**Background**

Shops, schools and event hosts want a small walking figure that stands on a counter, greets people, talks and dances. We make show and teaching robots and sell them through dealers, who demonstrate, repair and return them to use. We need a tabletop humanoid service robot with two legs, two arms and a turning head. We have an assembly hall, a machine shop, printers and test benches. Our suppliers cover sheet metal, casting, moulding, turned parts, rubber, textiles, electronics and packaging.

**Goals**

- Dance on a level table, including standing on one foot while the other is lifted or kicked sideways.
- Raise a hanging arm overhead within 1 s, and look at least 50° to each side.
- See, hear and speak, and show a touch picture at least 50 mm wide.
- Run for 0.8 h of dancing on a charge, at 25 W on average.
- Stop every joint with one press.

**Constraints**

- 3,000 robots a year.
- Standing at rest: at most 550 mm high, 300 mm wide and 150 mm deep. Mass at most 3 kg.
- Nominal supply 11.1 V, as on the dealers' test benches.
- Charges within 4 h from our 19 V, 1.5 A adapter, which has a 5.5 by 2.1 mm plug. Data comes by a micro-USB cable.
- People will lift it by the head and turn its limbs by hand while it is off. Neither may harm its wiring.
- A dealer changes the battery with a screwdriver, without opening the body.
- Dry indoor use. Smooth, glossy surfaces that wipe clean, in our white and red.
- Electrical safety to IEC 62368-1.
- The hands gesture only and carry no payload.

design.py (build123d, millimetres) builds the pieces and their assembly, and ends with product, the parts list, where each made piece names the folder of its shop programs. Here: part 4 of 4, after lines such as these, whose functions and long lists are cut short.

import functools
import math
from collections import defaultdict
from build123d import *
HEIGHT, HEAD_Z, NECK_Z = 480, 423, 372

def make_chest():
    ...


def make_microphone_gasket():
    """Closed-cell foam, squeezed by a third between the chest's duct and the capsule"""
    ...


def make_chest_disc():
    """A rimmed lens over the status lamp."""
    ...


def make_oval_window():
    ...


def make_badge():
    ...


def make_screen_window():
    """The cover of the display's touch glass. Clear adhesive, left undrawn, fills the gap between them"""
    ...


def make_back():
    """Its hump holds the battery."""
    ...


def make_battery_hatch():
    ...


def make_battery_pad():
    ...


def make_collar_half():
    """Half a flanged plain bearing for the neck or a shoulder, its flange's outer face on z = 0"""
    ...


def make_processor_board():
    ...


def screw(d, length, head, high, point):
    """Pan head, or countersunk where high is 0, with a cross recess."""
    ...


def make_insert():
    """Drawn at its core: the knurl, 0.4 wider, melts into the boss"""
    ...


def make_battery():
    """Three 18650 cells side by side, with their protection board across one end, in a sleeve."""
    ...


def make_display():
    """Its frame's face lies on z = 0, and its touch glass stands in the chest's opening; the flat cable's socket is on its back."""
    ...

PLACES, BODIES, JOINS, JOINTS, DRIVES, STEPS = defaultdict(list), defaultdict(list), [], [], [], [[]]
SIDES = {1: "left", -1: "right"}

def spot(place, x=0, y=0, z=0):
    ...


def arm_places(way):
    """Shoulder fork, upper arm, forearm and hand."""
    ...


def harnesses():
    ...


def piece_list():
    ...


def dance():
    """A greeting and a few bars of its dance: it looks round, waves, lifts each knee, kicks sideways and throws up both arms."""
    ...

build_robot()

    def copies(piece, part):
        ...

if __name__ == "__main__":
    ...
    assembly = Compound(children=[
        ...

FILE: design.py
        *copies("Collar half", make_collar_half()),  # Collar half
        *copies("Chest", make_chest()),  # Chest
        *copies("Screen window", make_screen_window()),  # Screen window
        *copies("Chest disc", make_chest_disc()),  # Chest disc
        *copies("Oval window", make_oval_window()),  # Oval window
        *copies("Badge", make_badge()),  # Badge
        *copies("Display", make_display()),  # Display
        *copies("Microphone gasket", make_microphone_gasket()),  # Microphone gasket
        *copies("Processor board", make_processor_board()),  # Processor board
        *copies("Back", make_back()),  # Back
        *copies("Insert", make_insert()),  # Insert
        *copies("Frame screw", screw(3, 6, 5.6, 2.4, 0.4)),  # Frame screw
        *copies("Battery", make_battery()),  # Battery
        *copies("Battery hatch", make_battery_hatch()),  # Battery hatch
        *copies("Battery pad", make_battery_pad()),  # Battery pad
    ])

    product = {
        "name": "Small humanoid service robot",
        "yearly": 3000,
        "pieces": piece_list(),
        "bodies": dict(BODIES),
        "joins": JOINS,
        "joints": JOINTS,  # ranges count from the standing pose, and the controller keeps the hands off the legs
        "drives": DRIVES,
        "tools": [{"on": f"{side.title()} hand front-1", "at": spot(arm_places(way)[3], 0, -50), "payload_kg": 0} for way, side in SIDES.items()],
               # the claws are fixed and carry nothing
        "balances": True,  # it dances on one foot; on two it also stands by itself while the servos hold
        "order": STEPS[0],
        "harnesses": harnesses(),
        "show": dance(),
        "spec": {"size": [None, None, HEIGHT], "grams": 2350, "volts": 11.1, "watts": 25, "run_hours": 0.8},
    }
